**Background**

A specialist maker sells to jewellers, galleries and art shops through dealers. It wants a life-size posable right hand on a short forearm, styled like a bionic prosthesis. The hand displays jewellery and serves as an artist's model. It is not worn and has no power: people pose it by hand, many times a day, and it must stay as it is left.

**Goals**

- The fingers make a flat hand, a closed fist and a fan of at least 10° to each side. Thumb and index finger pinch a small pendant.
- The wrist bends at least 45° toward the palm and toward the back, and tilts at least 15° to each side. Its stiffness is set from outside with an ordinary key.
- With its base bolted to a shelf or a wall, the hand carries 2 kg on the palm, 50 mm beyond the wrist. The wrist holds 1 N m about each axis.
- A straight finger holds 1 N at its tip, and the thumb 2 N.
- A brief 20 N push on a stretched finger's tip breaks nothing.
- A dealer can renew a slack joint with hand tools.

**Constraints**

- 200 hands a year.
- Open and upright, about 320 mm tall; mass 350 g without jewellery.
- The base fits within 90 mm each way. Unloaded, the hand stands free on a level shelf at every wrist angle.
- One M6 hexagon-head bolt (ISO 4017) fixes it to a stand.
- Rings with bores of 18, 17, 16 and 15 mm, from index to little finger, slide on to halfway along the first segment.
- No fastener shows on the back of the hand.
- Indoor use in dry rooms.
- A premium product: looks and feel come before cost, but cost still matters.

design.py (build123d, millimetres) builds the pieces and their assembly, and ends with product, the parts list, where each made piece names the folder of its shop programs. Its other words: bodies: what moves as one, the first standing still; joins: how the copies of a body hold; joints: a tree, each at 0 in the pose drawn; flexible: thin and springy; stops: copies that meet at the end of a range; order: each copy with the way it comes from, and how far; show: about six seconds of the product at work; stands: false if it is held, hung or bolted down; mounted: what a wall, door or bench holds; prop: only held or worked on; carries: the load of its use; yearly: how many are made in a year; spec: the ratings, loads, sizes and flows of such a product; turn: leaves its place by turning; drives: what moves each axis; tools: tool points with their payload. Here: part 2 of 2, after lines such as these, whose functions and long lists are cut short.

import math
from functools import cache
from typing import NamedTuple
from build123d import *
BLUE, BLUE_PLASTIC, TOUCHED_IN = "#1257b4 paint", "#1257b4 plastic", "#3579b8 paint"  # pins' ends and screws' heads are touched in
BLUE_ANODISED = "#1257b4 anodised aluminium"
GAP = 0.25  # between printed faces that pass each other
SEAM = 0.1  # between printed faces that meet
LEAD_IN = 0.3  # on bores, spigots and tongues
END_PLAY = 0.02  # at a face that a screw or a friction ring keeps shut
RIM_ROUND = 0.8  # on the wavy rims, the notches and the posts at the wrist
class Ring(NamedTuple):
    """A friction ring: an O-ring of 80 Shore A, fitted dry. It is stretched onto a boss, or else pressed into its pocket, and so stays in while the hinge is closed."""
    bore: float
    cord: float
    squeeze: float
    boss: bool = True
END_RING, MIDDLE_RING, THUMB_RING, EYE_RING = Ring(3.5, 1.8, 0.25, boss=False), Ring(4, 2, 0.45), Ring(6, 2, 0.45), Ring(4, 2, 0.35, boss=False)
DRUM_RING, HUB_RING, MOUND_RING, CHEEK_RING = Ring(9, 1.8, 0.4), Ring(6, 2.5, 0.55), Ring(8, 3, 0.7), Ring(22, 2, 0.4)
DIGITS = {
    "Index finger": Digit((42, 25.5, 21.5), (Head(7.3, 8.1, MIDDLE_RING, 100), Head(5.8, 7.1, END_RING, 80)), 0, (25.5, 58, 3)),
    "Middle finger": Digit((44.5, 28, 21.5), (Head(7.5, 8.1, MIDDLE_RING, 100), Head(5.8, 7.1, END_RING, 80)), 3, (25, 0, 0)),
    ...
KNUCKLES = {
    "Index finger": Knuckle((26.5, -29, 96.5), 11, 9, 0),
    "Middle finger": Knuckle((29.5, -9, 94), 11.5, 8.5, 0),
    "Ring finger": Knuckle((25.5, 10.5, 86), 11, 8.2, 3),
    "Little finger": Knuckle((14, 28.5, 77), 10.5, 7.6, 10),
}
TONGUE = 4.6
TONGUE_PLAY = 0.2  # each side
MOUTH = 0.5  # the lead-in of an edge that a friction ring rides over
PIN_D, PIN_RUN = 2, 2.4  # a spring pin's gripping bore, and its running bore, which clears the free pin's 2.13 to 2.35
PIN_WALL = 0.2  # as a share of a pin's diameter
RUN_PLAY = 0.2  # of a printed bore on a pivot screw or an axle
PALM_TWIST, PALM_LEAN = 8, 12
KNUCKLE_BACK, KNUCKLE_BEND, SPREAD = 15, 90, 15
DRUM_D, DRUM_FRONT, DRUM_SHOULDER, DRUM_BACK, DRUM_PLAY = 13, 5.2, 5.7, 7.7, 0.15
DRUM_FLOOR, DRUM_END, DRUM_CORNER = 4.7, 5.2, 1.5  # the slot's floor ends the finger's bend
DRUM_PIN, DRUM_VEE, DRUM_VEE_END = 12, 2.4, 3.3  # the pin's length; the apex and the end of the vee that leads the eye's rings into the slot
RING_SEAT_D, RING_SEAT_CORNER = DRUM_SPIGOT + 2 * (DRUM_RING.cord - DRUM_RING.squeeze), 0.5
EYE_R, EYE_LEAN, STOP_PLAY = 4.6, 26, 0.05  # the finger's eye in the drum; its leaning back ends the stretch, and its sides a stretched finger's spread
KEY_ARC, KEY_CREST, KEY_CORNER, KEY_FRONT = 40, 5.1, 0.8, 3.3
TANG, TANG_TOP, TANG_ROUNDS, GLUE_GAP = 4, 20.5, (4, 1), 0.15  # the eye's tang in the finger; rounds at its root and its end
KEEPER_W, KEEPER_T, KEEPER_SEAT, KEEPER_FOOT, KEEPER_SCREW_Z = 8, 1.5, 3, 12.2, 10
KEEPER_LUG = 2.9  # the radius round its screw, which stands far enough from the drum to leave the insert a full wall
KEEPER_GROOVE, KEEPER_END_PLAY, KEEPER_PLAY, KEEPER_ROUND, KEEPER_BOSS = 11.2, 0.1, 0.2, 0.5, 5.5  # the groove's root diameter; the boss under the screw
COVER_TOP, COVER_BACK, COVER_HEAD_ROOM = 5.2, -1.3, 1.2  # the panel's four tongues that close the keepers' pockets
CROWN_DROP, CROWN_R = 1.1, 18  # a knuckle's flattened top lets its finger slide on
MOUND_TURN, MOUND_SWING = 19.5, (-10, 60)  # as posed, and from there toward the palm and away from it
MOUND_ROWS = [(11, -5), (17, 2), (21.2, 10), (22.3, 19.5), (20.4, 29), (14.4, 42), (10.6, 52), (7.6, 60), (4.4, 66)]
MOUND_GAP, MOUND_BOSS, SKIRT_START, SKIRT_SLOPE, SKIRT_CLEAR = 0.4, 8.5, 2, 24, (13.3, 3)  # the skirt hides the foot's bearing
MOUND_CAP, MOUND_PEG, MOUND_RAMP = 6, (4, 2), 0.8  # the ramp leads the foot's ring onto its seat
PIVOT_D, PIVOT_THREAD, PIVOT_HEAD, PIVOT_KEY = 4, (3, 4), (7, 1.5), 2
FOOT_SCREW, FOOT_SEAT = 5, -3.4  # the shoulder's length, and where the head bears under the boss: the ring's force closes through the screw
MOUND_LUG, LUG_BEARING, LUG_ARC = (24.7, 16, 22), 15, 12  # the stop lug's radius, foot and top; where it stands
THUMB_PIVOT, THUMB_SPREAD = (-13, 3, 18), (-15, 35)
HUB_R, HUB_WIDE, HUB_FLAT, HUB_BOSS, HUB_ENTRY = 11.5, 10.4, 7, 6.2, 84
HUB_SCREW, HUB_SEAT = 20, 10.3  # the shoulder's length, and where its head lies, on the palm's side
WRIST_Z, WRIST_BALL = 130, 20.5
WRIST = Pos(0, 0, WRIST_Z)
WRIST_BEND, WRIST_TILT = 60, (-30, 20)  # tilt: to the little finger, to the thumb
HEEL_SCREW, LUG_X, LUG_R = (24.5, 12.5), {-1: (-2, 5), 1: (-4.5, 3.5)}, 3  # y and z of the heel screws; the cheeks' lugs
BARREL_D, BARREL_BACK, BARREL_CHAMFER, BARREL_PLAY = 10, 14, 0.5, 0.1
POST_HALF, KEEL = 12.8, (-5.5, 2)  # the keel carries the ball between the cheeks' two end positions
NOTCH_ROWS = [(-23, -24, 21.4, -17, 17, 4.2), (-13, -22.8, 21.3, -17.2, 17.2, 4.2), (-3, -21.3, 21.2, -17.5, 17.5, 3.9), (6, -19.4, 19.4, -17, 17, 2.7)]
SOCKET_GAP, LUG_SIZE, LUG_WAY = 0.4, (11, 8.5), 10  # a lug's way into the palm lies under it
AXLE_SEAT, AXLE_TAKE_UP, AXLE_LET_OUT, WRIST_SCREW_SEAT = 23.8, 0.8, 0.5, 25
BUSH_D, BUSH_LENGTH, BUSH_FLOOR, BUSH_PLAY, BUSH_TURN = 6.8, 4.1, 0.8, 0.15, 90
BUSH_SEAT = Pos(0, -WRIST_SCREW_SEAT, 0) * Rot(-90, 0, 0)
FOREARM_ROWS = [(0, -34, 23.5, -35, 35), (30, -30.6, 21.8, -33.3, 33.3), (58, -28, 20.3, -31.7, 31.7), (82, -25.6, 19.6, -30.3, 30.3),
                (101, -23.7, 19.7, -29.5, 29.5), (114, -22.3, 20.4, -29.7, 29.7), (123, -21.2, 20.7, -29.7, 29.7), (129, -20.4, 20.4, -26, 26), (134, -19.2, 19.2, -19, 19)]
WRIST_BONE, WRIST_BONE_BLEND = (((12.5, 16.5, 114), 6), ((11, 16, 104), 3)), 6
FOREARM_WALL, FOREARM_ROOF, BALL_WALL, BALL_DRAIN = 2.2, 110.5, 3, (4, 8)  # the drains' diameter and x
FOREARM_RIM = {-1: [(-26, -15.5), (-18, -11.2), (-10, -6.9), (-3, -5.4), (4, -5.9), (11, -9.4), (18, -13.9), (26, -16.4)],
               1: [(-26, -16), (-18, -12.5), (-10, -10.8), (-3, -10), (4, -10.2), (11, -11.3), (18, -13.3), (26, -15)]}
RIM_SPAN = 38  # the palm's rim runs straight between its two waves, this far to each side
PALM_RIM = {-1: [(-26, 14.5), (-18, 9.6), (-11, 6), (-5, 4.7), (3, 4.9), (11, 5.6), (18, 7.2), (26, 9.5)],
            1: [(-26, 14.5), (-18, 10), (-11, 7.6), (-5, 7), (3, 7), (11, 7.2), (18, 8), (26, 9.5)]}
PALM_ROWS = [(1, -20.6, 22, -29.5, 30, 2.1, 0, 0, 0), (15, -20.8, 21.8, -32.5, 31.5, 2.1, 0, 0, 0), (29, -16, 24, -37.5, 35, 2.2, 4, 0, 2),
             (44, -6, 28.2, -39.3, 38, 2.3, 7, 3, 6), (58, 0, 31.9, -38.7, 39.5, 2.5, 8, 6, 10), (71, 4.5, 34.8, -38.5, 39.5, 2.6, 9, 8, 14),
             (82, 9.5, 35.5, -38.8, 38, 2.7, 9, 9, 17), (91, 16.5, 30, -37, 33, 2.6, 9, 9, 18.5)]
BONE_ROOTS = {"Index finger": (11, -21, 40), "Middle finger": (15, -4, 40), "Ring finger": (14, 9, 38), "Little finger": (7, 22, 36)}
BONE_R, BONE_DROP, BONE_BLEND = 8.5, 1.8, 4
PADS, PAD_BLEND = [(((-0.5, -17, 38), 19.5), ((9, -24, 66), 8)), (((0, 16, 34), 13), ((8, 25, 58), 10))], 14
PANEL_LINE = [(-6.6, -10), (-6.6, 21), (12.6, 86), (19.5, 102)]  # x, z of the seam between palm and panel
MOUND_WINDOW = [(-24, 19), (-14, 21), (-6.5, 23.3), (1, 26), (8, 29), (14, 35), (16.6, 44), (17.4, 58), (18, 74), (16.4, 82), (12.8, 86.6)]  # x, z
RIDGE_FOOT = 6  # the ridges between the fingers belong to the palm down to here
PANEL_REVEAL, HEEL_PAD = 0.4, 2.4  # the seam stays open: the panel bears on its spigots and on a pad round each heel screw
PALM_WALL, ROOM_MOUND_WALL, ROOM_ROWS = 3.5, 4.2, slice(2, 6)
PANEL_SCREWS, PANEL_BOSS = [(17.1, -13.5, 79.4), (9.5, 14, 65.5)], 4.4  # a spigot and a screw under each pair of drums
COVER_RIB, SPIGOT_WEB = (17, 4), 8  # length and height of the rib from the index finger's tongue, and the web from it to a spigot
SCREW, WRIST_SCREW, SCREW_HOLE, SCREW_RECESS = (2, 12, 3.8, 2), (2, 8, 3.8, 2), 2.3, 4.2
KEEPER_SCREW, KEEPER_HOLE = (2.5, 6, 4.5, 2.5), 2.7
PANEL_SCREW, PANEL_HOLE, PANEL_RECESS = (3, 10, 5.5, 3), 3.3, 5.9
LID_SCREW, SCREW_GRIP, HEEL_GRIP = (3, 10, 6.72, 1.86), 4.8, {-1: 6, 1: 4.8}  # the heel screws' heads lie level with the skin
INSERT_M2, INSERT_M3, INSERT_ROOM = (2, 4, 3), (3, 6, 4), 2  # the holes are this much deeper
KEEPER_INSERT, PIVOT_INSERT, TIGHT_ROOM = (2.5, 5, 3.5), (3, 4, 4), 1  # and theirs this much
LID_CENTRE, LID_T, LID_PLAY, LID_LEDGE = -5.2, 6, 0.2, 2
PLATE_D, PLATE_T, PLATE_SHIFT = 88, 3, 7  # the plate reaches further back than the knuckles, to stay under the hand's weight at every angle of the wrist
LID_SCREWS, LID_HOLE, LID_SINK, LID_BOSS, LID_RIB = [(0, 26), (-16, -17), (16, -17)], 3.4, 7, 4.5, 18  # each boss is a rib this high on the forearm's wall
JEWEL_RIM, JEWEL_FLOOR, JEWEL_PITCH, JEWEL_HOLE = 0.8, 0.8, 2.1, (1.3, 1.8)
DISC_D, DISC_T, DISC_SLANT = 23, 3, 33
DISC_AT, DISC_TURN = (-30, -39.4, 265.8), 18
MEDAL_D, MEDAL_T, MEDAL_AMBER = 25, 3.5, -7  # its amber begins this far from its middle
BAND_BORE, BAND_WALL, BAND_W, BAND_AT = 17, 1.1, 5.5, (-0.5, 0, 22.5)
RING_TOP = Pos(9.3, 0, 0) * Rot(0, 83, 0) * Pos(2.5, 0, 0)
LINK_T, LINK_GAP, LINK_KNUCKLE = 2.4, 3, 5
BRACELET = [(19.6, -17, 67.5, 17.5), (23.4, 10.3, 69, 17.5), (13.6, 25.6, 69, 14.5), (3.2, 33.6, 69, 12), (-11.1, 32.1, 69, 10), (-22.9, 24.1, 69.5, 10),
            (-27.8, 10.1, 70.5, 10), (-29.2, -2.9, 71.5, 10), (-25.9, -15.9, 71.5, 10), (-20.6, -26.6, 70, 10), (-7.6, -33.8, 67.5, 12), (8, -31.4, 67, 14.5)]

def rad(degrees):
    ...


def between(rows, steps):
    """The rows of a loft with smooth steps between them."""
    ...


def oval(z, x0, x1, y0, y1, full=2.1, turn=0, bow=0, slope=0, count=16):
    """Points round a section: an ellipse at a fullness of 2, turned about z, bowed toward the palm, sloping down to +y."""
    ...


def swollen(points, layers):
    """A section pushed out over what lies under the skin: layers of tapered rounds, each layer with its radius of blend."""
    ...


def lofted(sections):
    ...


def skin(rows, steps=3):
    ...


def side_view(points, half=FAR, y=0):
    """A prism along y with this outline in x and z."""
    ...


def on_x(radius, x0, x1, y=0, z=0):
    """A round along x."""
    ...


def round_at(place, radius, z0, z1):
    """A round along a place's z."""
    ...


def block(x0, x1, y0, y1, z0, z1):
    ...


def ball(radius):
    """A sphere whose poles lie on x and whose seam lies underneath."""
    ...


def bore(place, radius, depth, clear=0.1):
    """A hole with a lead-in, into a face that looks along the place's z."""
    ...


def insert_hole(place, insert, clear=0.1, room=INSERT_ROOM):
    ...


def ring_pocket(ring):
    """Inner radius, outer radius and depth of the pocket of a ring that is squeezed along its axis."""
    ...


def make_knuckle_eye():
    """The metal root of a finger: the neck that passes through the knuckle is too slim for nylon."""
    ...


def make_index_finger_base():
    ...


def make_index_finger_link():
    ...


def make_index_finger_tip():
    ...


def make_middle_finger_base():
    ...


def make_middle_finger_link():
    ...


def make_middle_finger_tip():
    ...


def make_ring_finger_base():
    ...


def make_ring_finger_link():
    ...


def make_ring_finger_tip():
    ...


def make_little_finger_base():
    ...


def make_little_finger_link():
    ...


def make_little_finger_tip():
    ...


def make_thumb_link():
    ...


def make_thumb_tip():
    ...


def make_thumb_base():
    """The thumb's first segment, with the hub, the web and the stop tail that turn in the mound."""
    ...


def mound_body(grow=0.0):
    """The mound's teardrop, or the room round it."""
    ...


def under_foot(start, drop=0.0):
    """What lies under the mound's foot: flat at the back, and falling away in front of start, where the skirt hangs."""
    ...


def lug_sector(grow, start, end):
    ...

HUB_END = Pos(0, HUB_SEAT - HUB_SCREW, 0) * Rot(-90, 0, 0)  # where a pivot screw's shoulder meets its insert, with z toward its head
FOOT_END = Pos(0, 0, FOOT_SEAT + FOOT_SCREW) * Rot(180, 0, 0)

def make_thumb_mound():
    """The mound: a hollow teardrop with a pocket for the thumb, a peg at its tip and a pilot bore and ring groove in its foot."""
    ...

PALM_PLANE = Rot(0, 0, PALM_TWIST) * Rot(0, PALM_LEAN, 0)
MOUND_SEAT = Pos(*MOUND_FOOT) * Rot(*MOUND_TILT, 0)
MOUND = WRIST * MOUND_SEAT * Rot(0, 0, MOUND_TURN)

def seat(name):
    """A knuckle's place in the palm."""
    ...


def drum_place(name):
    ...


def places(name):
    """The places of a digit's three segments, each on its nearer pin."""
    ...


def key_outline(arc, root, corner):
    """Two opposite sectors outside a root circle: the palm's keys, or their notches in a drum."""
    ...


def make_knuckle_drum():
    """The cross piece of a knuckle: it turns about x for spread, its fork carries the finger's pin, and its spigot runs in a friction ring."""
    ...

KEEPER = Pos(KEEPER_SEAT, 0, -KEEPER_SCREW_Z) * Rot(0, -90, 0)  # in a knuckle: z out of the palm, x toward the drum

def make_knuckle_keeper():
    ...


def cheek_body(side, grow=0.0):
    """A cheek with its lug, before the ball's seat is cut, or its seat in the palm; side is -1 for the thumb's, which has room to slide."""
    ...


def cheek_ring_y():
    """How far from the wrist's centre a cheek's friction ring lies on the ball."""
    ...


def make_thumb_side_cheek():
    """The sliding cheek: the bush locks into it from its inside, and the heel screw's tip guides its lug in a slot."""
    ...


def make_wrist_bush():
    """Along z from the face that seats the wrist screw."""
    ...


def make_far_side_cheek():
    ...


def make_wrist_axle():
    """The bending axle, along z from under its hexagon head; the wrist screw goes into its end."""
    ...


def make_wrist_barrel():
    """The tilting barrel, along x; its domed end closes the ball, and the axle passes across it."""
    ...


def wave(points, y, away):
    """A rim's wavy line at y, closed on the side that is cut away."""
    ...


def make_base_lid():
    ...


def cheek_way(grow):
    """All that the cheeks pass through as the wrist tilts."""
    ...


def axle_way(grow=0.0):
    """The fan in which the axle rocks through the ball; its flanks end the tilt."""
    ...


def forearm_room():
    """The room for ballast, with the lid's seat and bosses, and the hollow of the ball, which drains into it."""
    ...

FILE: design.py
def make_forearm():
    """A hollow forearm that ends in the wrist's ball, on a keel between two posts and inside a wavy rim."""
    with BuildPart() as part:
        add(lofted([swollen(oval(*r, count=40), [([WRIST_BONE], WRIST_BONE_BLEND)]) for r in between(FOREARM_ROWS, 4)]))
        with Locations(WRIST):
            for side, rim in FOREARM_RIM.items():
                add(Solid.extrude(Face(wave(rim, side * POST_HALF, 5)), (0, side * 30, 0)), mode=Mode.SUBTRACT)
        fillet(part.faces().sort_by(SortBy.AREA)[-1].edges().filter_by(lambda edge: edge.center().Z > FOREARM_ROOF and abs(edge.center().Y) > POST_HALF - SEAM), RIM_ROUND)
        with Locations(WRIST):
            add(cheek_way(SOCKET_GAP) - block(-30, 30, *KEEL, -40, 0), mode=Mode.SUBTRACT)
            add(ball(WRIST_BALL))
            add(axle_way(), mode=Mode.SUBTRACT)
        # The cheeks' rings ride over the mouths of the axle's fan.
        chamfer([edge for edge in part.edges(Select.NEW) if abs(edge.center().Y) > POST_HALF and (edge.center() - WRIST.position).length > WRIST_BALL - SEAM], MOUTH)
        add(on_x(BARREL_D / 2 + BARREL_PLAY, -30, BARREL_BACK + GAP, z=WRIST_Z), mode=Mode.SUBTRACT)
        add(block(-50, 50, -50, 50, -1, PLATE_T + GAP), mode=Mode.SUBTRACT)
        add(forearm_room(), mode=Mode.SUBTRACT)
    return part.part


def palm_skin():
    """The palm's outside: its rows, swollen over four bones and two pads."""
    drop = Vector(0, 0, BONE_DROP).rotate(Axis.Y, PALM_LEAN)
    bones = [((BONE_ROOTS[name], BONE_R), (tuple(Vector(k.at) - drop), k.ball)) for name, k in KNUCKLES.items()]
    return lofted([swollen(oval(*r, count=64), [(PADS, PAD_BLEND), (bones, BONE_BLEND)]) for r in between(PALM_ROWS, 4)])


def bed_depth(knuckle):
    return 1.09 * knuckle.root + 0.4


def finger_bed(knuckle):
    """The hollow in front of a knuckle, in which the finger lies when the fist is shut."""
    half, deep = knuckle.root + 0.7, bed_depth(knuckle)
    with BuildPart() as part:
        with BuildSketch(Plane.YZ.offset(-1.5)):
            with BuildLine():
                side = [(0.7 * half, -0.75 * deep), (half, 0), (half + 1.8, 7), (half + 3.6, 14)]
                Spline(*[(-y, z) for y, z in side[::-1]], (0, -deep), *side)
                Line(side[-1], (-side[-1][0], side[-1][1]))
            make_face()
        extrude(amount=-30)
    return part.part


def finger_way(knuckle):
    """What a finger's root needs of the higher knuckle beside it, when it is spread toward the thumb."""
    with BuildPart() as part:
        with BuildSketch(Plane.XY.offset(0.45 * knuckle.ball)):
            SlotCenterPoint((-3, 0), (0, 0), 2.04 * knuckle.root + 2 * GAP)
        extrude(amount=knuckle.ball + 5)
    return part.part.moved(Rot(SPREAD, 0, 0) * Rot(0, KNUCKLE_BACK, 0))


def drum_room():
    """The room for a drum, its friction ring and its keeper, less the two keys, and the fan in which the finger's eye spreads and bends."""
    half, slope = TONGUE / 2 + STOP_PLAY, math.tan(rad(SPREAD))
    lean = EYE_LEAN - KNUCKLE_BACK
    with BuildPart() as fan:
        with BuildSketch(Plane.YZ.offset(DRUM_FLOOR)):
            waist = half / math.cos(rad(SPREAD))
            Polygon((waist, 0), (waist + 14 * slope, 14), (-waist - 14 * slope, 14), (-waist, 0), align=None)
        extrude(amount=-20)
        back = (EYE_R + STOP_PLAY) / math.cos(rad(lean))
        add(side_view([(back, 0), (back - 15 * math.tan(rad(lean)), 15), (10, 15), (10, 0)], 20), mode=Mode.SUBTRACT)
    with BuildPart() as keys:
        with BuildSketch(Plane.YZ.offset(KEY_FRONT)):
            add(key_outline(KEY_ARC, KEY_CREST, KEY_CORNER))
        extrude(amount=DRUM_SHOULDER - KEY_FRONT)
        chamfer(keys.edges().group_by(Axis.X)[0], LEAD_IN)
    r, ring, floor = DRUM_D / 2 + DRUM_PLAY, RING_SEAT_D / 2, DRUM_BACK + TONGUE_PLAY
    with BuildPart() as part:
        with BuildSketch(Plane.XZ):
            Polygon((-14, 0), (-14, -r), (DRUM_SHOULDER - LEAD_IN, -r), (DRUM_SHOULDER + MOUTH, -ring), (floor - RING_SEAT_CORNER, -ring), (floor, RING_SEAT_CORNER - ring), (floor, 0), align=None)
        revolve(axis=Axis.X)
        add(keys.part, mode=Mode.SUBTRACT)
        add(fan.part)
        add(block(-14, KEEPER_SEAT, -KEEPER_W / 2 - KEEPER_PLAY, KEEPER_W / 2 + KEEPER_PLAY, -KEEPER_FOOT - KEEPER_PLAY, COVER_HEAD_ROOM - COVER_TOP))
        add(round_at(KEEPER, KEEPER_LUG + KEEPER_PLAY, 0, KEEPER_SEAT + 14))
        add(insert_hole(KEEPER, KEEPER_INSERT, room=TIGHT_ROOM))
    return part.part


def screw_place(point):
    """A panel screw's place: z points out of the palm, and the origin lies on its insert's face."""
    return Pos(*point) * PALM_PLANE * Rot(0, -90, 0)


def heel_place(side, x=LUG_X[1][0]):
    """On a heel screw's axis, with z toward its head; by default on the face of the far cheek's lug."""
    return Pos(x, side * HEEL_SCREW[0], HEEL_SCREW[1]) * Rot(0, -90, 0)


GUIDE_INSERT = heel_place(-1, PANEL_LINE[0][0] + PANEL_REVEAL / 2)  # on the thumb's side the insert sits in the palm


@cache
def whole_palm():
    """Palm and panel as one, with all the rooms that they share."""
    tip_r, tip_z = MOUND_ROWS[-1]
    cap = Solid.make_cone(tip_r, tip_r - 1, MOUND_CAP, Plane((0, 0, tip_z + MOUND_GAP / 2))).moved(MOUND_SEAT)
    with BuildPart() as cavity:
        add(mound_body(MOUND_GAP))
        add(under_foot(MOUND_BOSS - SKIRT_START, TONGUE_PLAY).moved(Rot(0, 0, MOUND_TURN + sum(MOUND_SWING) / 2)), mode=Mode.SUBTRACT)
        boss = round_at(Pos(), MOUND_BOSS, -10, -TONGUE_PLAY)
        add(boss.chamfer(MOUND_RAMP, None, boss.edges().sort_by(Axis.Z)[-1:]), mode=Mode.SUBTRACT)
        add(round_at(Pos(), MOUND_PEG[0] / 2 + 0.1, 50, tip_z + MOUND_PEG[1] + GAP))
        add(lug_sector(MOUND_GAP, LUG_BEARING - LUG_ARC / 2 + MOUND_SWING[0] - 0.3, LUG_BEARING + LUG_ARC / 2 + MOUND_SWING[1] + 0.3))
        add([round_at(Pos(), (PIVOT_D + RUN_PLAY) / 2, FOOT_SEAT - 1, 1), round_at(Pos(), PIVOT_HEAD[0] / 2 + GAP, -15, FOOT_SEAT + END_PLAY)])
    with BuildPart() as window:
        with BuildSketch(Plane.XZ):
            with BuildLine():
                Spline(*MOUND_WINDOW)
                Polyline(MOUND_WINDOW[-1], (-24, MOUND_WINDOW[-1][1]), MOUND_WINDOW[0])
            make_face()
        extrude(amount=50)
        add([block(-60, 60, -2, 60, -40, 100).moved(MOUND_SEAT), cap, round_at(MOUND_SEAT, MOUND_BOSS, -12, 1)], mode=Mode.SUBTRACT)
    with BuildPart() as room:
        add(lofted([oval(z, x0 + PALM_WALL, x1 - PALM_WALL, y0 + PALM_WALL, y1 - PALM_WALL, *rest, count=24) for z, x0, x1, y0, y1, *rest in between(PALM_ROWS[ROOM_ROWS], 3)]))
        add(mound_body(ROOM_MOUND_WALL).moved(MOUND_SEAT), mode=Mode.SUBTRACT)
        add(block(-40, 60, -60, 0, -40, 100).moved(MOUND_SEAT), mode=Mode.SUBTRACT)
        add([round_at(screw_place(p), PANEL_BOSS + 1.2, -30, 30) for p in PANEL_SCREWS], mode=Mode.SUBTRACT)
        add(round_at(seat("Little finger") * KEEPER, KEEPER_BOSS, -30, 30), mode=Mode.SUBTRACT)
    with BuildPart() as part:
        add(palm_skin())
        add(Solid.make_loft([wave(rim, side * RIM_SPAN, -5) for side, rim in PALM_RIM.items()], ruled=True), mode=Mode.SUBTRACT)
        add([skin(NOTCH_ROWS).moved(Rot(0, side * WRIST_BEND, 0)) for side in (-1, 1)], mode=Mode.SUBTRACT)
        fillet(part.faces().sort_by(SortBy.AREA)[-1].edges().filter_by(lambda edge: edge.center().Z < WRIST_BALL), RIM_ROUND)
        add(cap)
        for name, knuckle in KNUCKLES.items():
            add(finger_bed(knuckle).moved(seat(name)), mode=Mode.SUBTRACT)
            if name != "Index finger":
                add(finger_way(knuckle).moved(seat(name)), mode=Mode.SUBTRACT)
            crown = block(-12, 12, -8, 8, 0, 15) - on_x(CROWN_R, -12, 12, z=knuckle.ball - CROWN_DROP - CROWN_R)
            add((ball(knuckle.ball) - crown if DIGITS[name].bends[0] < 40 else ball(knuckle.ball)).moved(seat(name)))
        add(ball(WRIST_BALL + SOCKET_GAP), mode=Mode.SUBTRACT)
        for side in (-1, 1):
            add(cheek_body(side, GAP), mode=Mode.SUBTRACT)
            add([round_at(heel_place(side), SCREW_HOLE / 2, -1, 20), round_at(heel_place(side), SCREW_RECESS / 2, HEEL_GRIP[side], 20)], mode=Mode.SUBTRACT)
        add(cavity.part.moved(MOUND_SEAT), mode=Mode.SUBTRACT)
        add(window.part, mode=Mode.SUBTRACT)
        add(room.part, mode=Mode.SUBTRACT)
    return part.part


def panel_side(grow, seam):
    """The panel's share of the palm: all that lies before the seam, less the knuckles and the mound's boss, with its spigots and tongues.

    Under the middle finger, where the palm is hollowest, it reaches back to the front of the knuckle.
    """
    with BuildPart() as part:
        add(side_view([(x + seam, z) for x, z in PANEL_LINE] + [(-50, PANEL_LINE[-1][1]), (-50, PANEL_LINE[0][1])], 60))
        middle = KNUCKLES["Middle finger"].ball
        add(block(-25, grow - middle, -grow, middle + 2 + grow, -2 * middle - grow, 0).moved(seat("Middle finger")))
        for name, knuckle in KNUCKLES.items():
            ridge = block(-30, 10, 0, knuckle.ball + 5 - grow, grow - RIDGE_FOOT, 20)
            add([ball(knuckle.ball + GAP - grow).moved(seat(name)), ridge.moved(seat(name))], mode=Mode.SUBTRACT)
        add(round_at(MOUND_SEAT, MOUND_BOSS + GAP - grow, -14, 1), mode=Mode.SUBTRACT)
        for name in KNUCKLES:
            foot = KEEPER_FOOT + grow
            add(block(-25, COVER_BACK + grow, -KEEPER_W / 2 - grow, KEEPER_W / 2 + grow, -foot, COVER_HEAD_ROOM * (grow > 0) - COVER_TOP).moved(seat(name)))
            if name == "Index finger":
                add(block(-25, COVER_BACK + grow, 0, COVER_RIB[0] + grow, -foot, COVER_RIB[1] - foot + 2 * grow).moved(seat(name)))
        spigots = [round_at(screw_place(p), PANEL_BOSS + grow, 0, 20) for p in PANEL_SCREWS]
        add([spigot.chamfer(LEAD_IN, None, spigot.edges().filter_by(GeomType.CIRCLE)) for spigot in spigots])
        add(block(0, SPIGOT_WEB + grow, -PANEL_BOSS - 1 - grow, PANEL_BOSS - 1 + grow, 2 * LEAD_IN - grow, 20).moved(screw_place(PANEL_SCREWS[0])))
    return part.part


def make_palm():
    with BuildPart() as part:
        add(whole_palm())
        add(panel_side(KEEPER_PLAY, PANEL_REVEAL / 2), mode=Mode.SUBTRACT)
        for name in KNUCKLES:
            add(drum_room().moved(seat(name)), mode=Mode.SUBTRACT)
        add([insert_hole(GUIDE_INSERT, INSERT_M2), *(insert_hole(screw_place(p), INSERT_M3) for p in PANEL_SCREWS)], mode=Mode.SUBTRACT)
    return part.part


def make_palm_panel():
    with BuildPart() as part:
        add(whole_palm())
        pad = LUG_X[1][0] - PANEL_LINE[0][0] - PANEL_REVEAL / 2
        add(panel_side(0, -PANEL_REVEAL / 2) + [round_at(heel_place(side), HEEL_PAD, pad, pad + 1) for side in (-1, 1)], mode=Mode.INTERSECT)
        add(round_at(MOUND_SEAT, SKIRT_CLEAR[0], -SKIRT_CLEAR[1], 1), mode=Mode.SUBTRACT)
        peg, top = MOUND_PEG[0] / 2 + 0.1, MOUND_ROWS[-1][1]
        add(block(0, 20, -peg, peg + 2, top, top + MOUND_PEG[1] + GAP).moved(MOUND_SEAT), mode=Mode.SUBTRACT)
        add(round_at(MOUND_SEAT, MOUND_ROWS[-1][0] + 1, top - 0.5, top + MOUND_GAP / 2 + SEAM), mode=Mode.SUBTRACT)
        for name in KNUCKLES:
            add(bore(seat(name) * Pos(COVER_BACK, 0, 0) * Rot(0, 90, 0), DRUM_D / 2 + GAP, COVER_BACK + DRUM_FRONT + GAP), mode=Mode.SUBTRACT)
        for point in PANEL_SCREWS:
            add([round_at(screw_place(point), PANEL_HOLE / 2, -1, 30), round_at(screw_place(point), PANEL_RECESS / 2, SCREW_GRIP, 30)], mode=Mode.SUBTRACT)
    return part.part


def make_spring_pin(d, length):
    wall = PIN_WALL * d
    with BuildPart() as part:
        Cylinder(d / 2, length)
        chamfer(part.edges().filter_by(GeomType.CIRCLE), wall, wall / 2)
        Hole(d / 2 - wall)
    return part.part


def make_friction_ring(ring):
    with BuildPart() as part:
        Torus((ring.bore + ring.cord) / 2, ring.cord / 2)
    return part.part


def make_insert(d, length, outside):
    with BuildPart() as part:
        Cylinder(outside / 2, length, align=(Align.CENTER, Align.CENTER, Align.MAX))
        Hole(d / 2)
    return part.part


def make_socket_screw(d, length, head, high):
    """ISO 4762."""
    with BuildPart() as part:
        Cylinder(head / 2, high, align=(Align.CENTER, Align.CENTER, Align.MIN))
        chamfer(part.edges().sort_by(Axis.Z)[-1], 0.08 * d)
        Cylinder(d / 2, length, align=(Align.CENTER, Align.CENTER, Align.MAX))
        chamfer(part.edges().sort_by(Axis.Z)[0], 0.12 * d)
        with BuildSketch(Plane.XY.offset(high)):
            RegularPolygon((d - 0.5) / 2, 6, major_radius=False)
        extrude(amount=-0.55 * d, mode=Mode.SUBTRACT)
    return part.part


def make_pivot_screw(length):
    """A low-head shoulder screw, along z from its shoulder's end."""
    (d, thread), (head, high) = PIVOT_THREAD, PIVOT_HEAD
    with BuildPart() as part:
        with BuildSketch(Plane.XZ):
            Polygon((0, -thread), (d / 2 - LEAD_IN, -thread), (d / 2, LEAD_IN - thread), (d / 2, 0), (PIVOT_D / 2, 0), (PIVOT_D / 2, length), (head / 2, length),
                    (head / 2, length + high - LEAD_IN), (head / 2 - LEAD_IN, length + high), (0, length + high), align=None)
        revolve(axis=Axis.Z)
        with BuildSketch(Plane.XY.offset(length + high)):
            RegularPolygon(PIVOT_KEY / 2, 6, major_radius=False)
        extrude(amount=-high, mode=Mode.SUBTRACT)
    return part.part


def make_lid_screw():
    """ISO 10642."""
    d, length, head, high = LID_SCREW
    with BuildPart() as part:
        with BuildSketch(Plane.XZ):
            Polygon((0, 0), (0, -length), (d / 2 - 0.3, -length), (d / 2, 0.3 - length), (d / 2, -high), (head / 2, 0), align=None)
        revolve(axis=Axis.Z)
        with BuildSketch():
            RegularPolygon(1, 6, major_radius=False)
        extrude(amount=-1.3, mode=Mode.SUBTRACT)
    return part.part


def within(outline, play=0.0):
    with BuildSketch() as inside:
        add(outline)
        offset(amount=-JEWEL_RIM - play)
    return inside.sketch


def setting(outline, thick):
    """A silver frame with an openwork floor."""
    with BuildPart() as part:
        extrude(outline, amount=thick)
        extrude(within(outline).moved(Pos(0, 0, JEWEL_FLOOR)), amount=thick, mode=Mode.SUBTRACT)
        with BuildSketch():
            with HexLocations(JEWEL_PITCH, 7, 7):
                Ellipse(*JEWEL_HOLE)
            add(within(outline), mode=Mode.INTERSECT)
        extrude(amount=thick, mode=Mode.SUBTRACT)
    return part.part


def amber(outline, thick, start, slant=0):
    """The stone that fills a frame beyond a line across it."""
    with BuildPart() as part:
        with BuildSketch(Plane.XY.offset(JEWEL_FLOOR)):
            add(within(outline, 0.03))
            with Locations(Rot(0, 0, slant) * Pos(0, start)):
                Rectangle(2 * MEDAL_D, MEDAL_D, align=(Align.CENTER, Align.MIN), mode=Mode.INTERSECT)
        extrude(amount=thick - JEWEL_FLOOR + 0.3)
    return part.part


def round_outline(d):
    return Face(Wire.make_circle(d / 2))


def link_place(k):
    """A bracelet link's place: x along it, z away from the arm, and the origin on its back."""
    a, b = (Vector(BRACELET[i % len(BRACELET)][:3]) for i in (k, k + 1))
    return Plane((a + b) / 2, x_dir=b - a, z_dir=(b - a).cross(Vector(0, 0, 1))).offset(-LINK_T / 2).location


def link_outline(k):
    a, b = (BRACELET[i % len(BRACELET)] for i in (k, k + 1))
    half = (math.dist(a[:3], b[:3]) - LINK_GAP) / 2
    return Face(Wire.make_polygon([(-half, -a[3] / 2), (half, -b[3] / 2), (half, b[3] / 2), (-half, a[3] / 2)]))


def make_disc():
    return setting(round_outline(DISC_D), DISC_T)


def make_disc_amber():
    return amber(round_outline(DISC_D), DISC_T, -1)


def make_medal_amber():
    return amber(round_outline(MEDAL_D), MEDAL_T, MEDAL_AMBER)


def make_link_amber():
    return amber(link_outline(-1), LINK_T, -1, 140)


def make_finger_ring():
    with BuildPart() as part:
        Cylinder(BAND_BORE / 2 + BAND_WALL, BAND_W)
        Cylinder(BAND_BORE / 2 + BAND_WALL + 1, BAND_W - 2 * JEWEL_RIM, mode=Mode.SUBTRACT)
        Cylinder(BAND_BORE / 2 + BAND_WALL - 0.4, BAND_W)
        Hole(BAND_BORE / 2)
        add(setting(round_outline(MEDAL_D), MEDAL_T).moved(RING_TOP))
    return part.part


def make_bracelet():
    with BuildPart() as part:
        add(setting(round_outline(MEDAL_D), MEDAL_T).moved(link_place(0)))
        add([setting(link_outline(k), LINK_T).moved(link_place(k)) for k in range(1, len(BRACELET))])
        with Locations(*(hinge[:3] for hinge in BRACELET)):
            Cylinder(LINK_GAP / 2 + 0.4, LINK_KNUCKLE)
    return part.part


class Hinge(NamedTuple):
    """A pinned hinge: the copy with the fork, the one with the tongue, the segment that it moves, its pin's length and its rings."""
    name: str
    fork: str
    tongue: str
    segment: str
    place: Location
    range: tuple
    pin: int
    ring: Ring
    face: float


def digit_hinges(name):
    digit, place, low = DIGITS[name], places(name), name.lower()
    base, link, tip = (f"{name} {part}-1" for part in ("base", "link", "tip"))
    if name == "Thumb":
        root = Hinge("thumb spread", "Thumb mound-1", base, base, place[0], THUMB_SPREAD, HUB_SCREW, HUB_RING, HUB_FLAT)
    else:
        swing = (-KNUCKLE_BACK - digit.bends[0], KNUCKLE_BEND - digit.bends[0])
        root = Hinge(f"{low} knuckle", DRUMS[name], EYES[name], base, place[0], swing, DRUM_PIN, EYE_RING, TONGUE / 2)
    return [root, *(Hinge(f"{low} {joint} joint", fork, tongue, tongue, at, (-bend, head.bend - bend), 2 * int(head.wide), head.ring, TONGUE / 2)
                    for joint, fork, tongue, at, head, bend in zip(("middle", "end"), (base, link), (link, tip), place[1:], digit.heads, digit.bends[1:]))]


def stocked(kind, place):
    """Notes the place of one more copy of a standard part, and gives the copy's name."""
    STOCK.setdefault(kind, []).append(place)
    return f"{kind}-{len(STOCK[kind])}"


def ring_at(ring, place):
    return stocked(f"Friction ring {ring.bore}x{ring.cord}", place)


def ring_sunk(ring):
    """How far a ring's middle lies under the face that has its pocket."""
    return ring_pocket(ring)[2] - ring.cord / 2


def copies(kind, part):
    return [place * part for place in STOCK[kind]]


STOCK = {}
ALONG_Y, ALONG_X = Rot(90, 0, 0), Rot(0, 90, 0)
DRUMS = {name: stocked("Knuckle drum", drum_place(name)) for name in KNUCKLES}
EYES = {name: stocked("Knuckle eye", places(name)[0]) for name in KNUCKLES}
HINGES = {name: digit_hinges(name) for name in DIGITS}
ALL_HINGES = [hinge for hinges in HINGES.values() for hinge in hinges]
PINNED = [h for h in ALL_HINGES if h.ring != HUB_RING]
PINS = {h.name: stocked(f"Spring pin {PIN_D}x{h.pin}", h.place * ALONG_Y) for h in PINNED} | {"thumb spread": "Hub screw-1"}
RINGS = {h.name: [ring_at(h.ring, h.place * Pos(0, side * (h.face - ring_sunk(h.ring)), 0) * ALONG_Y) for side in (-1, 1)] for h in ALL_HINGES}
DRUM_RINGS = {name: ring_at(DRUM_RING, drum_place(name) * Pos((DRUM_SHOULDER + DRUM_BACK) / 2, 0, 0) * ALONG_X) for name in KNUCKLES}
KEEPERS = {name: stocked("Knuckle keeper", WRIST * seat(name) * KEEPER) for name in KNUCKLES}
KEEPER_SCREWS = {name: stocked("Keeper screw", WRIST * seat(name) * KEEPER * Pos(0, 0, KEEPER_T)) for name in KNUCKLES}
KEEPER_INSERTS = [stocked("Keeper insert", WRIST * seat(name) * KEEPER) for name in KNUCKLES]
FOOT_RING = ring_at(MOUND_RING, MOUND * Pos(0, 0, ring_sunk(MOUND_RING)))
HUB_PIVOT, FOOT_PIVOT = MOUND * Pos(*THUMB_PIVOT) * HUB_END, MOUND * FOOT_END
HUB_INSERT, FOOT_INSERT = (stocked("Pivot insert", place) for place in (HUB_PIVOT, FOOT_PIVOT))

CHEEKS = {-1: "Thumb side cheek-1", 1: "Far side cheek-1"}
CHEEK_RINGS = {side: ring_at(CHEEK_RING, WRIST * Pos(0, side * cheek_ring_y(), 0) * ALONG_Y) for side in CHEEKS}
HEEL_INSERTS = {-1: stocked("Insert M2", WRIST * GUIDE_INSERT), 1: stocked("Insert M2", WRIST * heel_place(1))}
HEEL_SCREWS = [stocked("Heel screw", WRIST * heel_place(side) * Pos(0, 0, HEEL_GRIP[side])) for side in CHEEKS]
PANEL_INSERTS = [stocked("Insert M3", WRIST * screw_place(point)) for point in PANEL_SCREWS]
UPPER_SCREWS = [stocked("Panel screw", WRIST * screw_place(point) * Pos(0, 0, SCREW_GRIP)) for point in PANEL_SCREWS]
LID_INSERTS = [stocked("Insert M3", Pos(LID_CENTRE + x, y, LID_T) * Rot(180, 0, 0)) for x, y in LID_SCREWS]
BASE_SCREWS = [stocked("Lid screw", Pos(LID_CENTRE + x, y, (LID_SINK - LID_SCREW[2]) / 2) * Rot(180, 0, 0)) for x, y in LID_SCREWS]
DISC = Pos(*DISC_AT) * Rot(0, 0, DISC_TURN) * ALONG_Y * Rot(0, 0, DISC_SLANT) * Pos(0, 0, -DISC_T / 2)
BAND = places("Middle finger")[0] * Pos(*BAND_AT)

if __name__ == "__main__":
    assembly = Compound(children=[
        Pos(0, 0, 0) * make_forearm(),  # Forearm-1
        Pos(LID_CENTRE, 0, 0) * make_base_lid(),  # Base lid-1
        WRIST * make_wrist_barrel(),  # Wrist barrel-1
        WRIST * Pos(0, AXLE_SEAT, 0) * ALONG_Y * make_wrist_axle(),  # Wrist axle-1
        WRIST * Pos(0, -WRIST_SCREW_SEAT, 0) * ALONG_Y * make_socket_screw(*WRIST_SCREW),  # Wrist screw-1
        WRIST * BUSH_SEAT * make_wrist_bush(),  # Wrist bush-1
        WRIST * make_thumb_side_cheek(),  # Thumb side cheek-1
        WRIST * make_far_side_cheek(),  # Far side cheek-1
        WRIST * make_palm(),  # Palm-1
        WRIST * make_palm_panel(),  # Palm panel-1
        MOUND * make_thumb_mound(),  # Thumb mound-1
        places("Thumb")[0] * make_thumb_base(),  # Thumb base-1
        places("Thumb")[1] * make_thumb_link(),  # Thumb link-1
        places("Thumb")[2] * make_thumb_tip(),  # Thumb tip-1
        places("Index finger")[0] * make_index_finger_base(),  # Index finger base-1
        places("Index finger")[1] * make_index_finger_link(),  # Index finger link-1
        places("Index finger")[2] * make_index_finger_tip(),  # Index finger tip-1
        places("Middle finger")[0] * make_middle_finger_base(),  # Middle finger base-1
        places("Middle finger")[1] * make_middle_finger_link(),  # Middle finger link-1
        places("Middle finger")[2] * make_middle_finger_tip(),  # Middle finger tip-1
        places("Ring finger")[0] * make_ring_finger_base(),  # Ring finger base-1
        places("Ring finger")[1] * make_ring_finger_link(),  # Ring finger link-1
        places("Ring finger")[2] * make_ring_finger_tip(),  # Ring finger tip-1
        places("Little finger")[0] * make_little_finger_base(),  # Little finger base-1
        places("Little finger")[1] * make_little_finger_link(),  # Little finger link-1
        places("Little finger")[2] * make_little_finger_tip(),  # Little finger tip-1
        *copies("Knuckle drum", make_knuckle_drum()),  # Knuckle drum
        *copies("Knuckle eye", make_knuckle_eye()),  # Knuckle eye
        *copies("Knuckle keeper", make_knuckle_keeper()),  # Knuckle keeper
        *copies("Keeper screw", make_socket_screw(*KEEPER_SCREW)),  # Keeper screw
        *copies("Keeper insert", make_insert(*KEEPER_INSERT)),  # Keeper insert
        *copies("Spring pin 2x12", make_spring_pin(2, 12)),  # Spring pin 2x12
        *copies("Spring pin 2x14", make_spring_pin(2, 14)),  # Spring pin 2x14
        *copies("Spring pin 2x16", make_spring_pin(2, 16)),  # Spring pin 2x16
        *copies("Spring pin 2x18", make_spring_pin(2, 18)),  # Spring pin 2x18
        HUB_PIVOT * make_pivot_screw(HUB_SCREW),  # Hub screw-1
        FOOT_PIVOT * make_pivot_screw(FOOT_SCREW),  # Foot screw-1
        *copies("Pivot insert", make_insert(*PIVOT_INSERT)),  # Pivot insert
        *copies("Friction ring 3.5x1.8", make_friction_ring(END_RING)),  # Friction ring 3.5x1.8
        *copies("Friction ring 4x2", make_friction_ring(MIDDLE_RING)),  # Friction ring 4x2
        *copies("Friction ring 6x2", make_friction_ring(THUMB_RING)),  # Friction ring 6x2
        *copies("Friction ring 6x2.5", make_friction_ring(HUB_RING)),  # Friction ring 6x2.5
        *copies("Friction ring 9x1.8", make_friction_ring(DRUM_RING)),  # Friction ring 9x1.8
        *copies("Friction ring 8x3", make_friction_ring(MOUND_RING)),  # Friction ring 8x3
        *copies("Friction ring 22x2", make_friction_ring(CHEEK_RING)),  # Friction ring 22x2
        *copies("Heel screw", make_socket_screw(*SCREW)),  # Heel screw
        *copies("Panel screw", make_socket_screw(*PANEL_SCREW)),  # Panel screw
        *copies("Insert M2", make_insert(*INSERT_M2)),  # Insert M2
        *copies("Lid screw", make_lid_screw()),  # Lid screw
        *copies("Insert M3", make_insert(*INSERT_M3)),  # Insert M3
        DISC * make_disc(),  # Disc-1
        DISC * make_disc_amber(),  # Disc amber-1
        BAND * make_finger_ring(),  # Finger ring-1
        BAND * RING_TOP * make_medal_amber(),  # Medal amber-1
        Pos(0, 0, 0) * make_bracelet(),  # Bracelet-1
        link_place(0) * Rot(0, 0, -90) * make_medal_amber(),  # Medal amber-2
        link_place(-1) * make_link_amber(),  # Link amber-1
    ])


def point(place, x=0, y=0, z=0):
    return [round(v, 3) for v in (place * Pos(x, y, z)).position]


def way(place, x=0, y=0, z=0):
    """A direction or a move of a place's own frame, in the product's."""
    return [round(v, 5) for v in (place * Pos(x, y, z)).position - place.position]


def body_of(copy):
    return copy.rpartition("-")[0].lower() if copy not in DRUMS.values() else next(f"{n.lower()} drum" for n, c in DRUMS.items() if c == copy)


def ringed(hinge):
    """Steps that press a hinge's two rings into its tongue, where they stay."""
    return [{"put": [ring], "path": [way(hinge.place, y=side * hinge.ring.cord), way(hinge.place, x=-6, z=-18)]} for side, ring in zip((-1, 1), RINGS[hinge.name])]


def digit_steps(name):
    """A digit is built from its tip: each tongue gets its rings, goes into the next fork and is pinned."""
    steps, tip = [], HINGES[name][-1]
    for hinge in reversed(HINGES[name]):
        if hinge is tip:
            steps.append({"put": [hinge.tongue]})
        if hinge.tongue != hinge.segment:
            steps.append({"put": [hinge.tongue], "from": way(hinge.place, z=-1), "travel": TANG_TOP})
        entry = way(hinge.place * Rot(0, ENTRY.get(hinge.name, 15), 0), z=-1)
        fork = hinge.fork if hinge in PINNED else "@Mound"
        steps += [*ringed(hinge), {"put": [fork], "from": entry, "travel": 45}, {"put": [PINS[hinge.name]], "from": way(hinge.place, y=1), "travel": 45}]
    return steps


def knuckle_steps(name):
    """A finger's drum gets its keeper, which goes into the palm with it."""
    return [{"put": [KEEPERS[name]], "from": way(seat(name), z=-1), "travel": 10}]


def hinge_joint(name, on, moves, place, axis, limits, holds):
    joint = {"name": name, "type": "hinge", "on": on, "moves": moves, "at": point(place), "axis": way(place, *axis), "range": list(limits), "holds_by": holds}
    return joint | ({"after": AFTER[name]} if name in AFTER else {})


def made(names, material, finish):
    return {name: {"folder": name.lower().replace(" ", "_"), "material": material, "finish": finish} for name in names}


def stock_sizes(family):
    return {kind: kind.split()[-1] for kind in STOCK if kind.startswith(family)}


def spread_range(name):
    return -SPREAD - KNUCKLES[name].spread, SPREAD - KNUCKLES[name].spread


def fanned(name):
    """The other fingers, spread away from this one."""
    order = list(KNUCKLES)
    return {f"{other.lower()} spread": spread_range(other)[order.index(other) > order.index(name)]
            for other in sorted(order, key=lambda n: -abs(order.index(n) - order.index(name))) if other != name}


def posed(spread=None, **bends):
    move = {}
    for name, digit in DIGITS.items():
        for hinge, bend, drawn in zip(HINGES[name], bends.get(name.split()[0].lower(), ()), digit.bends):
            move[hinge.name] = bend - drawn
    for (name, knuckle), angle in zip(KNUCKLES.items(), spread or ()):
        move[f"{name.lower()} spread"] = angle - knuckle.spread
    return move


DISC_OUT, DISC_AWAY, BAND_AWAY = way(Rot(0, 35, 0), x=-1), 40, 85
SEGMENTS = [f"{name} {part}" for name in DIGITS for part in ("base", "link", "tip")]
JEWEL_GRAMS = {"Disc": 3, "Finger ring": 7, "Bracelet": 20}
ENTRY = {"thumb spread": DIGITS["Thumb"].bends[0] - HUB_ENTRY} | {f"{name.lower()} knuckle": 0 for name in KNUCKLES}
THUMB_ASIDE = {"mound swing": MOUND_SWING[1]}
AFTER = {f"{name.lower()} spread": fanned(name) for name in KNUCKLES} | {f"index finger {joint}": THUMB_ASIDE for joint in ("knuckle", "middle joint")} | {"middle finger knuckle": THUMB_ASIDE}
CHEEK_FITTINGS = {-1: {"put": ["Wrist bush-1"], "turn": {"at": point(WRIST), "axis": [0, 1, 0], "angle": -BUSH_TURN}, "from": [0, 1, 0], "travel": 15},
                  1: {"put": [HEEL_INSERTS[1]], "from": [-1, 0, 0], "travel": 20}}
PALM_OUT, STRAIGHT, FIST = way(PALM_PLANE, x=-1), (0, 0, 0), (75, 85, 50)
# Each joint names one of the rings that hold it: both cheeks' rings brake both wrist axes, and a pinned hinge has two
JOINTS = [
    hinge_joint("wrist tilt", "forearm", "wrist barrel", WRIST, (1, 0, 0), WRIST_TILT, [CHEEK_RINGS[1], "Forearm-1"]),
    hinge_joint("wrist bend", "wrist barrel", "palm", WRIST, (0, -1, 0), (-WRIST_BEND, WRIST_BEND), [CHEEK_RINGS[-1], "Forearm-1"]),
    hinge_joint("mound swing", "palm", "thumb mound", MOUND, (0, 0, 1), MOUND_SWING, [FOOT_RING, "Palm-1"]),
    *(hinge_joint(f"{name.lower()} spread", "palm", body_of(DRUMS[name]), drum_place(name), (-1, 0, 0), spread_range(name), [DRUM_RINGS[name], DRUMS[name]]) for name in KNUCKLES),
    *(hinge_joint(h.name, body_of(h.fork), body_of(h.segment), h.place, (0, -1, 0), h.range, [RINGS[h.name][0], h.fork]) for h in ALL_HINGES),
]
JEWEL_JOINTS = [
    {"name": "disc", "type": "slide", "on": "palm", "moves": "disc", "at": list(DISC_AT), "axis": DISC_OUT, "range": [0, DISC_AWAY], "loose": True},
    {"name": "finger ring", "type": "slide", "on": "middle finger base", "moves": "finger ring", "at": point(BAND), "axis": way(BAND, z=1), "range": [0, BAND_AWAY], "loose": True},
]
HOLDING = {"wrist bend": 1, "wrist tilt": 1, "middle finger knuckle": 0.1, "thumb spread": 0.2}  # N m
SETTINGS = {"Disc amber-1": "Disc-1", "Medal amber-1": "Finger ring-1", "Medal amber-2": "Bracelet-1", "Link amber-1": "Bracelet-1"}
BODIES = {
    "forearm": ["Forearm-1", "Base lid-1", *LID_INSERTS, *BASE_SCREWS, "Bracelet-1", "Medal amber-2", "Link amber-1"],
    "disc": ["Disc-1", "Disc amber-1"],
    "finger ring": ["Finger ring-1", "Medal amber-1"],
    "wrist barrel": ["Wrist barrel-1"],
    "palm": ["Palm-1", "Palm panel-1", "Wrist axle-1", "Wrist screw-1", "Wrist bush-1", *CHEEKS.values(), *CHEEK_RINGS.values(), *DRUM_RINGS.values(),
             *KEEPERS.values(), *KEEPER_SCREWS.values(), *KEEPER_INSERTS, *HEEL_INSERTS.values(), *HEEL_SCREWS, *PANEL_INSERTS, *UPPER_SCREWS],
    **{body_of(copy): [copy] + [PINS[h.name] for h in ALL_HINGES if h.fork == copy] + [ring for h in ALL_HINGES if h.segment == copy for ring in RINGS[h.name]]
       + [h.tongue for h in ALL_HINGES if h.segment == copy != h.tongue]
       for copy in ["Thumb mound-1", *DRUMS.values(), *(h.segment for h in ALL_HINGES)]},
}
BODIES["thumb mound"] += [FOOT_RING, "Foot screw-1", FOOT_INSERT, HUB_INSERT]

product = {
    "name": "Posable",
    "yearly": 200,
    "pieces": {
        **made(["Forearm", "Palm", "Palm panel", "Thumb mound", "Thumb side cheek", "Far side cheek", *SEGMENTS], "PA12", BLUE),
        **made(["Base lid", "Knuckle eye", "Knuckle drum"], "aluminium 6061-T6", BLUE_ANODISED),
        **made(["Wrist barrel"], "acetal (POM)", BLUE_PLASTIC),
        **made(["Wrist bush"], "brass C360", "brass"),
        **made(["Knuckle keeper"], "stainless steel 304", "stainless steel"),
        **made(["Wrist axle"], "stainless steel 303", "stainless steel"),
        **{kind: {"bought": f"coiled spring pin ISO 8750 {size.replace('x', ' x ')}, stainless", "material": "stainless spring steel 301", "finish": TOUCHED_IN, "flexible": True}
           for kind, size in stock_sizes("Spring pin").items()},
        **{kind: {"bought": f"ORING {size}", "material": "rubber NBR", "finish": "black rubber"} for kind, size in stock_sizes("Friction ring").items()},
        "Wrist screw": {"bought": "ISO4762 M2x8", "finish": TOUCHED_IN},  # it sets the wrist's friction, and has a nylon locking patch
        "Heel screw": {"bought": "ISO4762 M2x12", "finish": TOUCHED_IN},
        "Keeper screw": {"bought": "ISO4762 M2.5x6", "finish": "stainless steel"},
        **{name: {"bought": f"low-head shoulder screw {PIVOT_D} x {length}, M3, stainless, with locking patch", "material": "stainless steel 303", "finish": TOUCHED_IN,
                  "threads": [{"male": True, "d": PIVOT_THREAD[0], "pitch": 0.5, "from": [0, 0, 0], "to": [0, 0, -PIVOT_THREAD[1]]}]}
           for name, length in (("Hub screw", HUB_SCREW), ("Foot screw", FOOT_SCREW))},
        "Panel screw": {"bought": "ISO4762 M3x10", "finish": TOUCHED_IN},
        "Lid screw": {"bought": "ISO10642 M3x10", "finish": "stainless steel"},
        "Insert M2": {"bought": "INSERT M2x4"},
        "Insert M3": {"bought": "INSERT M3x6"},
        "Keeper insert": {"bought": "INSERT M2.5x5"},
        "Pivot insert": {"bought": "INSERT M3x4"},
        **{name: {"bought": f"silver {name.lower()} on display", "material": "silver", "finish": "silver", "grams": grams, "prop": True} for name, grams in JEWEL_GRAMS.items()},
        **{stone[:-2]: {"bought": "amber slice on display", "material": "amber", "finish": "#e2a223 plastic", "grams": 0.7, "prop": True} for stone in SETTINGS},
    },
    "bodies": BODIES,
    "joins": [
        # Every pin can be knocked through to renew its rings.
        *([PINS[h.name], h.fork, "press"] for h in PINNED),
        *([EYES[name], f"{name} base-1", "glue"] for name in KNUCKLES),  # epoxy; the mortise carries the bending
        ["Wrist bush-1", CHEEKS[-1], "glue"],  # epoxy beside its flats keeps it from turning back; the ledges carry the screw's pull
        # The knurled inserts are melted in with a hot tip, not pressed cold
        [HEEL_INSERTS[1], CHEEKS[1], "press"],
        *([insert, "Palm-1", "press"] for insert in (HEEL_INSERTS[-1], *PANEL_INSERTS, *KEEPER_INSERTS)),
        *([insert, "Thumb mound-1", "press"] for insert in (HUB_INSERT, FOOT_INSERT)),
        *([insert, "Forearm-1", "press"] for insert in LID_INSERTS),
        *([stone, frame, "glue"] for stone, frame in SETTINGS.items()),  # the jewellery comes with its stones set
    ],
    "joints": JOINTS + JEWEL_JOINTS,
    "stops": [
        *({"joint": h.name, "at": end, "between": [h.tongue, "Palm-1" if h.fork in DRUMS.values() and end < 0 else h.fork]} for h in ALL_HINGES for end in h.range),
        *({"joint": f"{name.lower()} spread", "at": end, "between": [DRUMS[name], "Palm-1"]} for name in KNUCKLES for end in spread_range(name)),
        *({"joint": "mound swing", "at": end, "between": ["Thumb mound-1", "Palm-1"]} for end in MOUND_SWING),
        *({"joint": "wrist tilt", "at": end, "between": ["Wrist axle-1", "Forearm-1"]} for end in WRIST_TILT),
        {"joint": "wrist bend", "at": -WRIST_BEND, "between": ["Palm-1", "Forearm-1"]},
        {"joint": "wrist bend", "at": WRIST_BEND, "between": ["Palm panel-1", "Forearm-1"]},
    ],
    "order": [
        {"put": ["Forearm-1"]},
        {"put": LID_INSERTS, "from": [0, 0, -1], "travel": 20},
        {"put": ["Bracelet-1"], "path": [[0, 0, 10], [2.5, 0.5, 18], [0, 0, 70]]},
        {"put": ["Medal amber-2"], "from": way(link_place(0), z=1), "travel": 10},
        {"put": ["Link amber-1"], "from": way(link_place(-1), z=1), "travel": 10},
        {"put": ["Wrist barrel-1"], "from": [-1, 0, 0], "travel": 45},
        *(step for side, cheek in CHEEKS.items() for step in (
            {"group": cheek[:-2], "steps": [{"put": [cheek]}, CHEEK_FITTINGS[side], {"put": [CHEEK_RINGS[side]], "from": [0, -side, 0], "travel": 12}]},
            {"put": ["@" + cheek[:-2]], "turn": {"at": point(WRIST), "axis": [1, 0, 0], "angle": side * 45}, "from": [0, side, 1], "travel": 30})),
        {"put": ["Wrist axle-1"], "from": [0, 1, 0], "travel": 60},
        {"put": ["Wrist screw-1"], "from": [0, -1, 0], "travel": 20},
        *({"group": name, "steps": digit_steps(name) + knuckle_steps(name)} for name in KNUCKLES),
        {"group": "Mound", "steps": [
            {"put": ["Thumb mound-1"]},
            {"put": [HUB_INSERT], "from": way(HUB_PIVOT, z=1), "travel": 35},
            {"put": [FOOT_INSERT, FOOT_RING], "from": way(FOOT_PIVOT, z=1), "travel": 12}]},
        {"group": "Thumb", "steps": digit_steps("Thumb")},
        {"group": "Hand", "steps": [
            {"put": ["Palm-1"]},
            {"put": PANEL_INSERTS + KEEPER_INSERTS, "from": PALM_OUT, "travel": 30},
            {"put": [HEEL_INSERTS[-1]], "from": [-1, 0, 0], "travel": 20},
            {"put": list(DRUM_RINGS.values()), "from": PALM_OUT, "travel": 40},  # each is pinched oval to pass the keys, and springs into its seat behind them
            *({"put": [copy], "from": PALM_OUT, "travel": 40} for name in KNUCKLES for copy in ("@" + name, KEEPER_SCREWS[name])),
            {"put": ["@Thumb"], "from": way(MOUND_SEAT, x=-1), "travel": 45},
            {"put": ["Foot screw-1"], "from": way(FOOT_PIVOT, z=1), "travel": 35},
            {"put": ["Palm panel-1"], "path": [way(PALM_PLANE, x=-22), [-20, 60, -30]]},
            {"put": UPPER_SCREWS, "from": PALM_OUT, "travel": 25}]},
        {"put": ["@Hand"], "from": [0, 0, 1], "travel": 30},
        {"put": HEEL_SCREWS, "from": [-1, 0, 0], "travel": 25},
        {"put": ["Base lid-1"], "from": [0, 0, -1], "travel": 15},
        {"put": BASE_SCREWS, "from": [0, 0, -1], "travel": 20},
        {"put": ["Finger ring-1"], "from": way(BAND, z=1), "travel": BAND_AWAY},
        {"put": ["Medal amber-1"], "from": way(BAND * RING_TOP, z=1), "travel": 10},
        {"put": ["Disc-1"], "from": DISC_OUT, "travel": 30},
        {"put": ["Disc amber-1"], "from": way(DISC, z=1), "travel": 10},
    ],
    "show": [
        {"move": {"wrist bend": 40, "wrist tilt": 8}, "seconds": 0.8},
        {"move": {"wrist bend": -25, "wrist tilt": -25}, "seconds": 0.9},
        {"move": {"wrist bend": 0, "wrist tilt": 0, "disc": DISC_AWAY}, "seconds": 0.7},
        {"move": posed((-14, -3, 6, 15), index=STRAIGHT, middle=STRAIGHT, ring=STRAIGHT, little=STRAIGHT, thumb=(56, 0, 0)) | THUMB_ASIDE, "seconds": 0.9},
        {"move": posed((0, 0, 0, 0), index=FIST, middle=FIST, ring=FIST, little=FIST, thumb=(60, 20, 30)) | {"mound swing": 35}, "seconds": 0.9},
        {"move": posed(thumb=(56, 50, 70)) | {"mound swing": MOUND_SWING[0]}, "seconds": 0.5},
        {"move": posed(thumb=(60, 20, 10)) | {"mound swing": 35}, "seconds": 0.5},
        {"move": {joint["name"]: 0 for joint in JOINTS}, "seconds": 0.9},
        {"move": {"disc": 0}, "seconds": 0.4},
    ],
    "tools": [{"on": "Palm panel-1", "at": point(WRIST, 0, 8, 50), "payload_kg": 2}],
    "carries": [{"on": ["Palm-1"], "newtons": 20}],
    "drives": [],
    # A load needs a bag of shot in the forearm, or a bolt in the T-slot
    "stands": False,
    "mounted": ["Base lid-1"],
    # The loads are the lasting ones: the wrist's with its screw tightened, 1 N at the tip of the longest finger, and 2 N at the thumb's.
    "spec": {"grams": 350, "size": [None, None, 320], "loads": [{"joint": joint, "newton_metres": torque} for joint, torque in HOLDING.items()]},
}
